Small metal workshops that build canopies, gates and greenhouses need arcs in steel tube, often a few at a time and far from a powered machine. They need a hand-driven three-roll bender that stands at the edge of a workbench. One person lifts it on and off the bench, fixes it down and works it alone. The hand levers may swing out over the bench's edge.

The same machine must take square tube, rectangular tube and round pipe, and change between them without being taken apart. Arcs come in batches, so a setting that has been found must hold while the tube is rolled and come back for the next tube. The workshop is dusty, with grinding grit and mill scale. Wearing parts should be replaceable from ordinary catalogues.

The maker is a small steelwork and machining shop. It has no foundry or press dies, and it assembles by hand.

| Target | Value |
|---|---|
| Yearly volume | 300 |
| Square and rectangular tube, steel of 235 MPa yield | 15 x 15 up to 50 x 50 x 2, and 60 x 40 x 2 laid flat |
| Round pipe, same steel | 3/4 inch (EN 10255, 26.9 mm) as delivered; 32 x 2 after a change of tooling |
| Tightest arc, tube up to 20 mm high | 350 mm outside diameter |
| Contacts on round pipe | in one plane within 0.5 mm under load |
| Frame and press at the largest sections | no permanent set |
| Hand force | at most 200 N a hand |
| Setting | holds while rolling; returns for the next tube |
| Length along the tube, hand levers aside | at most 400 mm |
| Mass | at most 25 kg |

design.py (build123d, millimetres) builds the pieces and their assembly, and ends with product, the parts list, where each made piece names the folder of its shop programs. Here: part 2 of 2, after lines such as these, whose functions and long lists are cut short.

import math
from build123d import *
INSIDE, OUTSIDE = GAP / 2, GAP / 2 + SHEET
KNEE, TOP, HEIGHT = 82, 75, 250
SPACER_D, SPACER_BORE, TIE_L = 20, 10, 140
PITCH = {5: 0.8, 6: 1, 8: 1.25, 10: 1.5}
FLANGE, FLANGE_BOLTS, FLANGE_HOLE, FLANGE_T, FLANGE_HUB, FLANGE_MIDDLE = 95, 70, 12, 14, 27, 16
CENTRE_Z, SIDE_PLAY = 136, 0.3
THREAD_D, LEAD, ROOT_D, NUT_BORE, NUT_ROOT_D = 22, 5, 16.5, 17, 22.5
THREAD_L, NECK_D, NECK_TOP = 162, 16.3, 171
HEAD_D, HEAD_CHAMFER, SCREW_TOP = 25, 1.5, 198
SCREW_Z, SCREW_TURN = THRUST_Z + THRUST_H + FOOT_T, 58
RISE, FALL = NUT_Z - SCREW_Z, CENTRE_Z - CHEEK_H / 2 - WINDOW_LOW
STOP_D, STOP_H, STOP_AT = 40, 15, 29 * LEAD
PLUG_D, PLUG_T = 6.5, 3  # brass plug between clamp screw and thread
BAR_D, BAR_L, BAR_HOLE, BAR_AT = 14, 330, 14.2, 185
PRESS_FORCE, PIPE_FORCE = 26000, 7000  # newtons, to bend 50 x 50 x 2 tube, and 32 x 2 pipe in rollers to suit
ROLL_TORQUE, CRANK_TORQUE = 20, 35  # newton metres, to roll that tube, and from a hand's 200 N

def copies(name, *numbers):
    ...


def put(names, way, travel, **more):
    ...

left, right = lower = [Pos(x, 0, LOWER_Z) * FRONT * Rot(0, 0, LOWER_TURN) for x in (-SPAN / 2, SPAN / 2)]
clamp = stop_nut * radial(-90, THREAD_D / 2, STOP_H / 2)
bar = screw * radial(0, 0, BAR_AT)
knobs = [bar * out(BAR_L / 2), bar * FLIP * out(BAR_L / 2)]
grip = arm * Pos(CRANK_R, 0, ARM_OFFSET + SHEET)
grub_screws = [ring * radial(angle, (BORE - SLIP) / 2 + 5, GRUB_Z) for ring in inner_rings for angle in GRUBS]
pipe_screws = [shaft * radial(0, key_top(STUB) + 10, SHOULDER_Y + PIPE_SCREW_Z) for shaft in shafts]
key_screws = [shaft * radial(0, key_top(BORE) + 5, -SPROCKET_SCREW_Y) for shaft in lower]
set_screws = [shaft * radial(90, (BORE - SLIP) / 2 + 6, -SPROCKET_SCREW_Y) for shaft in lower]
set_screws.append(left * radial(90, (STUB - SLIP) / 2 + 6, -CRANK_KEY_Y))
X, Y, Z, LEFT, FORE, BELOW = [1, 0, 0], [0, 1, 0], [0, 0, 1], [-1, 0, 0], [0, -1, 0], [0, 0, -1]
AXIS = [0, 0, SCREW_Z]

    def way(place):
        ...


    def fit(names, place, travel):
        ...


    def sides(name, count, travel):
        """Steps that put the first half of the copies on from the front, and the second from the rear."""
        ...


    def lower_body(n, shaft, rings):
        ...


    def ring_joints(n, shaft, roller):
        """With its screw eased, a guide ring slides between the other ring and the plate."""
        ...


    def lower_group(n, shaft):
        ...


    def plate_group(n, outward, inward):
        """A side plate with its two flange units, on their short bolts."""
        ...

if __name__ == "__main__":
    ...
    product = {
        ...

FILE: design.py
        "bodies": {
            "frame": ["Side plate-1"],
            "screw": ["Lead screw-1", "Screw foot-1", "Thrust shaft washer-1", "Washer M10-9", "Foot nut-1"],
            "bar": ["T-bar-1", *copies("Ball knob", 1, 2)],
            "stop nut": ["Stop nut-1", "Clamp plug-1"],
            "clamp screw": ["Clamp screw-1"],
            "carrier": ["Carrier cap-1", "Thrust seat-1", "Thrust housing washer-1",
                        *[c for name in ("Cheek", "Guide plate", "Centre bearing outer ring") for c in copies(name, 1, 2)],
                        *[c for name in ("Guide stud", "Washer M6", "Nut M6") for c in copies(name, *range(1, 9))]],
            "thrust balls": ["Thrust balls-1"],
            "centre shaft": ["Centre shaft-1", "Centre roller-1", "Pipe roller-3", "Pipe roller screw-3", "Key 6-3", "Retaining washer-1", "Spring washer-1",
                             "Retaining bolt-1", *copies("Centre bearing inner ring", 1, 2)],
            "crank shaft": lower_body(1, "Crank shaft-1", (1, 4)) + ["Crank hub-1", "Crank arm-1", "Grip pin-1", "Grip clip-1", "Key 6-4", "Set screw-3"],
            "grip": ["Crank grip-1"],
            "driven shaft": lower_body(2, "Driven shaft-1", (2, 3)),
            **{f"ring {n}": [f"Guide ring-{n}"] for n in range(1, 5)}, **{f"ring screw {n}": [f"Ring screw-{n}"] for n in range(1, 5)},
        },
        "joins": [  # the welds are MIG fillets, whose beads aren't drawn, and the glue is thread locker
            ["Lead nut-1", "Bridge-1", "weld"], ["Cheek-1", "Carrier cap-1", "weld"], ["Cheek-2", "Carrier cap-1", "weld"],
            ["Crank hub-1", "Crank arm-1", "weld"], ["Grip pin-1", "Crank arm-1", "weld"],
            *[[c, "Centre shaft-1", "press"] for c in ("Centre roller-1", *copies("Centre bearing inner ring", 1, 2))],
            ["Foot nut-1", "Lead screw-1", "glue"], *[[c, "T-bar-1", "glue"] for c in copies("Ball knob", 1, 2)],
            *[[f"Guide stud-{n}", f"Cheek-{(n + 3) // 4}", "glue"] for n in range(1, 9)],
            *[[f"Set screw-{n}", c, "glue"] for n, c in enumerate(("Sprocket-1", "Sprocket-2", "Crank hub-1"), 1)],
            *[[f"Sprocket key screw-{n}", f"Sprocket-{n}", "glue"] for n in (1, 2)], *[[f"Pipe roller screw-{n}", f"Pipe roller-{n}", "glue"] for n in (1, 2, 3)],
        ],
        "joints": [  # the feed stays where it is set: with a lead angle of 4.7 degrees its thread locks itself
            {"name": "feed", "type": "screw", "on": "frame", "moves": "screw", "at": AXIS, "axis": Z, "pitch": LEAD, "range": [-360 * FALL / LEAD, 360 * RISE / LEAD]},
            {"name": "press", "type": "slide", "on": "frame", "moves": "carrier", "at": [0, 0, CENTRE_Z], "axis": Z, "range": [-FALL, RISE]},
            {"name": "bar", "type": "turn-slide", "on": "screw", "moves": "bar", "at": list(bar.position), "axis": way(bar), "range": [(HEAD_D - BAR_L) / 2, (BAR_L - HEAD_D) / 2], "holds_by": "hand"},
            {"name": "stop nut", "type": "screw", "on": "screw", "moves": "stop nut", "at": AXIS, "axis": Z, "pitch": LEAD,
             "range": [-360 * (SCREW_Z + STOP_AT - HEIGHT) / LEAD, 360 * (NECK_TOP - STOP_AT - STOP_H) / LEAD], "after": {"clamp": 360}, "holds_by": ["Clamp plug-1", "Lead screw-1"]},
            {"name": "clamp", "type": "screw", "on": "stop nut", "moves": "clamp screw", "at": list(clamp.position), "axis": way(clamp), "pitch": PITCH[8],
             "range": [0, 360 * ((STOP_D - THREAD_D) / 2 - PLUG_T) / PITCH[8]], "comes_out": True},
            {"name": "thrust balls", "type": "hinge", "on": "carrier", "moves": "thrust balls", "at": AXIS, "axis": Z},
            {"name": "idler", "type": "hinge", "on": "carrier", "moves": "centre shaft", "at": [0, 0, CENTRE_Z], "axis": Y},
            {"name": "crank", "type": "hinge", "on": "frame", "moves": "crank shaft", "at": list(left.position), "axis": Y, "holds_by": "hand"},
            {"name": "grip", "type": "hinge", "on": "crank shaft", "moves": "grip", "at": list(grip.position), "axis": Y},
            {"name": "driven", "type": "hinge", "on": "frame", "moves": "driven shaft", "at": list(right.position), "axis": Y},
            *[joint for n in (1, 2) for joint in ring_joints(n, "crank shaft", "Lower roller-1") + ring_joints(n + 2, "driven shaft", "Lower roller-2")],
        ],
        "loops": [{"between": ["carrier", "screw"], "at": AXIS, "axis": Z}],
        "stops": [{"joint": "press", "at": RISE, "between": ["Screw foot-1", "Lead nut-1"]}, {"joint": "press", "at": -FALL, "between": ["Cheek-1", "Side plate-1"]}],
        "couples": [{"follows": "driven", "drive": "crank", "between": ["Sprocket-2", "Sprocket-1"], "belt": "Chain-1"}],
        "order": [
            {"group": "bridge", "steps": [{"put": ["Bridge-1"]}, put(["Lead nut-1"], BELOW, 45)]},
            {"group": "carrier", "steps": [{"put": ["Carrier cap-1"]}, *sides("Cheek", 2, 20)]},
            {"group": "crank", "steps": [{"put": ["Crank arm-1"]}, put(["Crank hub-1"], FORE, 20), put(["Grip pin-1"], Y, 20),
                                         put(["Crank grip-1"], Y, 110), put(["Grip clip-1"], list(-grip.x_axis.direction), 20)]},
            {"group": "screw", "steps": [{"put": ["Lead screw-1"]}, put(["Stop nut-1"], BELOW, 190, lead=LEAD, at=AXIS), fit(["Clamp plug-1"], clamp, 15), fit(["Clamp screw-1"], clamp, 15)]},
            {"group": "centre", "steps": [{"put": ["Centre shaft-1"]}, put(["Centre roller-1"], Y, 95)]},
            {"group": "press", "steps": [
                {"put": ["@bridge"]}, put(["@screw"], Z, 95, lead=LEAD, at=AXIS), put(["Screw foot-1"], BELOW, 40),
                put(["Thrust shaft washer-1", "Thrust balls-1", "Thrust housing washer-1", "Thrust seat-1"], BELOW, 35), put(["@carrier"], BELOW, 25),
                put(["Washer M10-9"], BELOW, 70), put(["Foot nut-1"], BELOW, 70), put(["@centre"], FORE, 110),
                put(["Centre bearing outer ring-1", "Centre bearing inner ring-1"], FORE, 95), put(["Centre bearing outer ring-2", "Centre bearing inner ring-2"], Y, 35),
                *sides("Guide stud", 8, 20)]},
            plate_group(1, FORE, Y), plate_group(2, Y, FORE), lower_group(1, "Crank shaft-1"), lower_group(2, "Driven shaft-1"),
            {"put": ["@plate 2"]}, put(["@shaft 1"], FORE, 110), put(["@shaft 2"], FORE, 80), put(copies("Stay", 1, 2), FORE, 35),
            put(["Bridge shim-2"], FORE, 10), put(["@press"], FORE, 40), put(["Bridge shim-1"], FORE, 95), put(["@plate 1"], FORE, 95),
            put(copies("Spacer", 1, 2), BELOW, 30), put(copies("Tie rod", 1, 2), Y, TIE_L), *sides("Tie nut", 8, 75),
            *[put(copies(name, *numbers), end, 30) for name in ("Washer M8", "Nut M8") for numbers, end in (((1, 3), LEFT), ((2, 4), X))], *sides("Bridge bolt", 4, 30),
            *[fit([f"Flange grub screw-{n}"], place, 10) for n, place in enumerate(grub_screws, 1)],  # they come in the units, and are only tightened
            *sides("Guide plate", 2, 80), *sides("Washer M6", 8, 25), *sides("Nut M6", 8, 25),
            fit(["T-bar-1"], bar, 195), fit(["Ball knob-1"], knobs[0], 20), fit(["Ball knob-2"], knobs[1], 20),
            fit(copies("Key 8", 2, 4), pipe_screws[0], 15), put(copies("Sprocket", 1, 2), Y, 65),
            fit(copies("Sprocket key screw", 1, 2), key_screws[0], 15), fit(copies("Set screw", 1, 2), set_screws[0], 60),
            put(copies("Nut M8", 7, 8), Y, 65), put(["Guard back-1"], Y, 70),
            fit(copies("Key 6", 1, 2, 4), pipe_screws[0], 15), fit(["Key 6-3"], pipe_screws[2], 15),
            {"put": ["Chain-1"], "in_place": "wound"},  # laid round the sprockets and closed by a connecting link
            put(copies("Guard spacer", 1, 2), Y, 60), put(["Chain cover-1"], Y, 70), put(copies("Washer M8", 5, 6), Y, 15), put(copies("Nut M8", 5, 6), Y, 15),
            put(["@crank"], Y, 35), fit(["Set screw-3"], set_screws[2], 15),

            put(copies("Pipe roller", 1, 2, 3), FORE, 45), fit(copies("Pipe roller screw", 1, 2), pipe_screws[0], 20), fit(["Pipe roller screw-3"], pipe_screws[2], 20),
            put(["Retaining washer-1"], FORE, 10), put(["Spring washer-1"], FORE, 10), put(["Retaining bolt-1"], FORE, 30),
        ],
        "show": [{"move": {"feed": -1800}, "seconds": 1.5}, {"move": {"crank": 720, "grip": -720, "idler": -720}, "seconds": 2, "steady": True},
                 {"move": {"feed": -4320}, "seconds": 1.5}, {"move": {"crank": 0, "grip": 0, "idler": 0}, "seconds": 2, "steady": True}],
        "spec": {"grams": 25000,
                 "work": [{"drive": "feed", "by": "arm", "out": "press", "travel": RISE + FALL, "newtons": PRESS_FORCE},
                          {"drive": "crank", "by": "arm", "out": "driven", "travel": 360, "newtons": 1000 * ROLL_TORQUE}],
                 "loads": [{"on": "Centre roller-1", "newtons": PRESS_FORCE, "way": Z}, *[{"on": c, "newtons": PRESS_FORCE / 2, "way": BELOW} for c in copies("Lower roller", 1, 2)],
                           {"on": "Pipe roller-3", "newtons": PIPE_FORCE, "way": Z}, {"joint": "crank", "newton_metres": CRANK_TORQUE}]},
        # It has no feet. It stands by itself; for work its owner fixes it with the two M8 U-bolts from the box, one round each lower spacer, through the bench
        "edge": [0, 1, OUTSIDE + FLANGE_HUB],  # chain, guard and crank hang over the bench's edge
    }
